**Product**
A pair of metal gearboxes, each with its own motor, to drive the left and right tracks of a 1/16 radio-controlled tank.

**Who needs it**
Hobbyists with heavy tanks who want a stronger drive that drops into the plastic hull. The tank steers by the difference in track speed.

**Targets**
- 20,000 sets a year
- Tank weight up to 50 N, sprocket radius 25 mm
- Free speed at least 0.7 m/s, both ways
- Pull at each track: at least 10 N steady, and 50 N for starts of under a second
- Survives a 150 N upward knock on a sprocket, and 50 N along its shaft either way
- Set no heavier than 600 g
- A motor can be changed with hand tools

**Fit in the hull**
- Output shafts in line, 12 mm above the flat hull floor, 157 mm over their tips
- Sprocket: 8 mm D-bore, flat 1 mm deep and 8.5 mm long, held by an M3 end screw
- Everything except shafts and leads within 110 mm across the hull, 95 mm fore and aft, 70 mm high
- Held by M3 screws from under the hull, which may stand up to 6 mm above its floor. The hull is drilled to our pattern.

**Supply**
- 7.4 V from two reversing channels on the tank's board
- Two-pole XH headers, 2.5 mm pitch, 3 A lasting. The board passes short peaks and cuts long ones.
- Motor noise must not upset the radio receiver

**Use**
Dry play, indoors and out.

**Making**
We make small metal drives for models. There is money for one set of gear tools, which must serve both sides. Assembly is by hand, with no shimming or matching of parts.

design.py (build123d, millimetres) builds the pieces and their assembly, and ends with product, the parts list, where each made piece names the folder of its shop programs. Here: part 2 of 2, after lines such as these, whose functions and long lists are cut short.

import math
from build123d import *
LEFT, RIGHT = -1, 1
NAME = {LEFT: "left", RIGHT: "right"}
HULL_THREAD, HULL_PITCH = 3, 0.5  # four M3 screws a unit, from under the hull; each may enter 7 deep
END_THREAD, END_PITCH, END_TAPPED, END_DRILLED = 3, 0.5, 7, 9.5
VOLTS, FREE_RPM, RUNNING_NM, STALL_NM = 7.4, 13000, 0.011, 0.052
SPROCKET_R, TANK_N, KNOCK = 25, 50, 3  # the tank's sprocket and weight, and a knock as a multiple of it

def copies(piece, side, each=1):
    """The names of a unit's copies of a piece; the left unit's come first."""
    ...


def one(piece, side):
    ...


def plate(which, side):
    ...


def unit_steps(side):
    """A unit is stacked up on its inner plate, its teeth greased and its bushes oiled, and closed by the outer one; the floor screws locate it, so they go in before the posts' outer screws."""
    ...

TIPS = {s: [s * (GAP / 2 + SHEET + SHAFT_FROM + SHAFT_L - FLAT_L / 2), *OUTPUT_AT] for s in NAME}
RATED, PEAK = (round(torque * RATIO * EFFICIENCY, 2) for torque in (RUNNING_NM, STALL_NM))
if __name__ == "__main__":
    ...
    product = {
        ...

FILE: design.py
        "order": [
            {"group": "right unit", "steps": unit_steps(RIGHT)},
            {"put": ["@right unit"]},
            {"group": "left unit", "steps": unit_steps(LEFT)},
            {"put": ["@left unit"], "from": [-1, 0, 0], "travel": 50},
            # The leads come with their plugs and are soldered on with the capacitors; here the plugs are placed last
            *[{"put": [one("Plug", s), *copies("Contact", s, 2)], "from": [0, 0, 1], "travel": 30} for s in NAME],
            {"put": ["Tie-1"], "in_place": "tied"},
            {"put": ["Hull screw-1"], "from": [0, -1, 0], "travel": 50},
        ],
        "show": [
            {"move": {"left output": 360, "right output": 360}, "seconds": 2},
            {"move": {"left output": 540, "right output": 360}, "seconds": 1},
            {"move": {"left output": 360, "right output": 540}, "seconds": 1.5},
            {"move": {"left output": 0, "right output": 180}, "seconds": 2},
        ],
        "spec": {
            "grams": 500,
            "volts": VOLTS,
            "mates": [[one("Output shaft", s), f"M{END_THREAD}"] for s in NAME] + [[plate("outer", s), f"M{HULL_THREAD}"] for s in NAME],
            # Track pull at stall, a knock from below, the tank's weight along the shaft either way, and the stall torque
            "loads": [{"on": one("Output shaft", s), "newtons": round(1000 * PEAK / SPROCKET_R), "way": [0, 1, 0], "at": TIPS[s]} for s in NAME]
            + [{"on": one("Output shaft", s), "newtons": KNOCK * TANK_N, "way": [0, 0, 1], "at": TIPS[s]} for s in NAME]
            + [{"on": one("Output shaft", s), "newtons": TANK_N, "way": [way, 0, 0], "at": TIPS[s]} for s in NAME for way in (1, -1)]
            + [{"joint": f"{NAME[s]} output", "newton_metres": PEAK} for s in NAME],
        },
    }
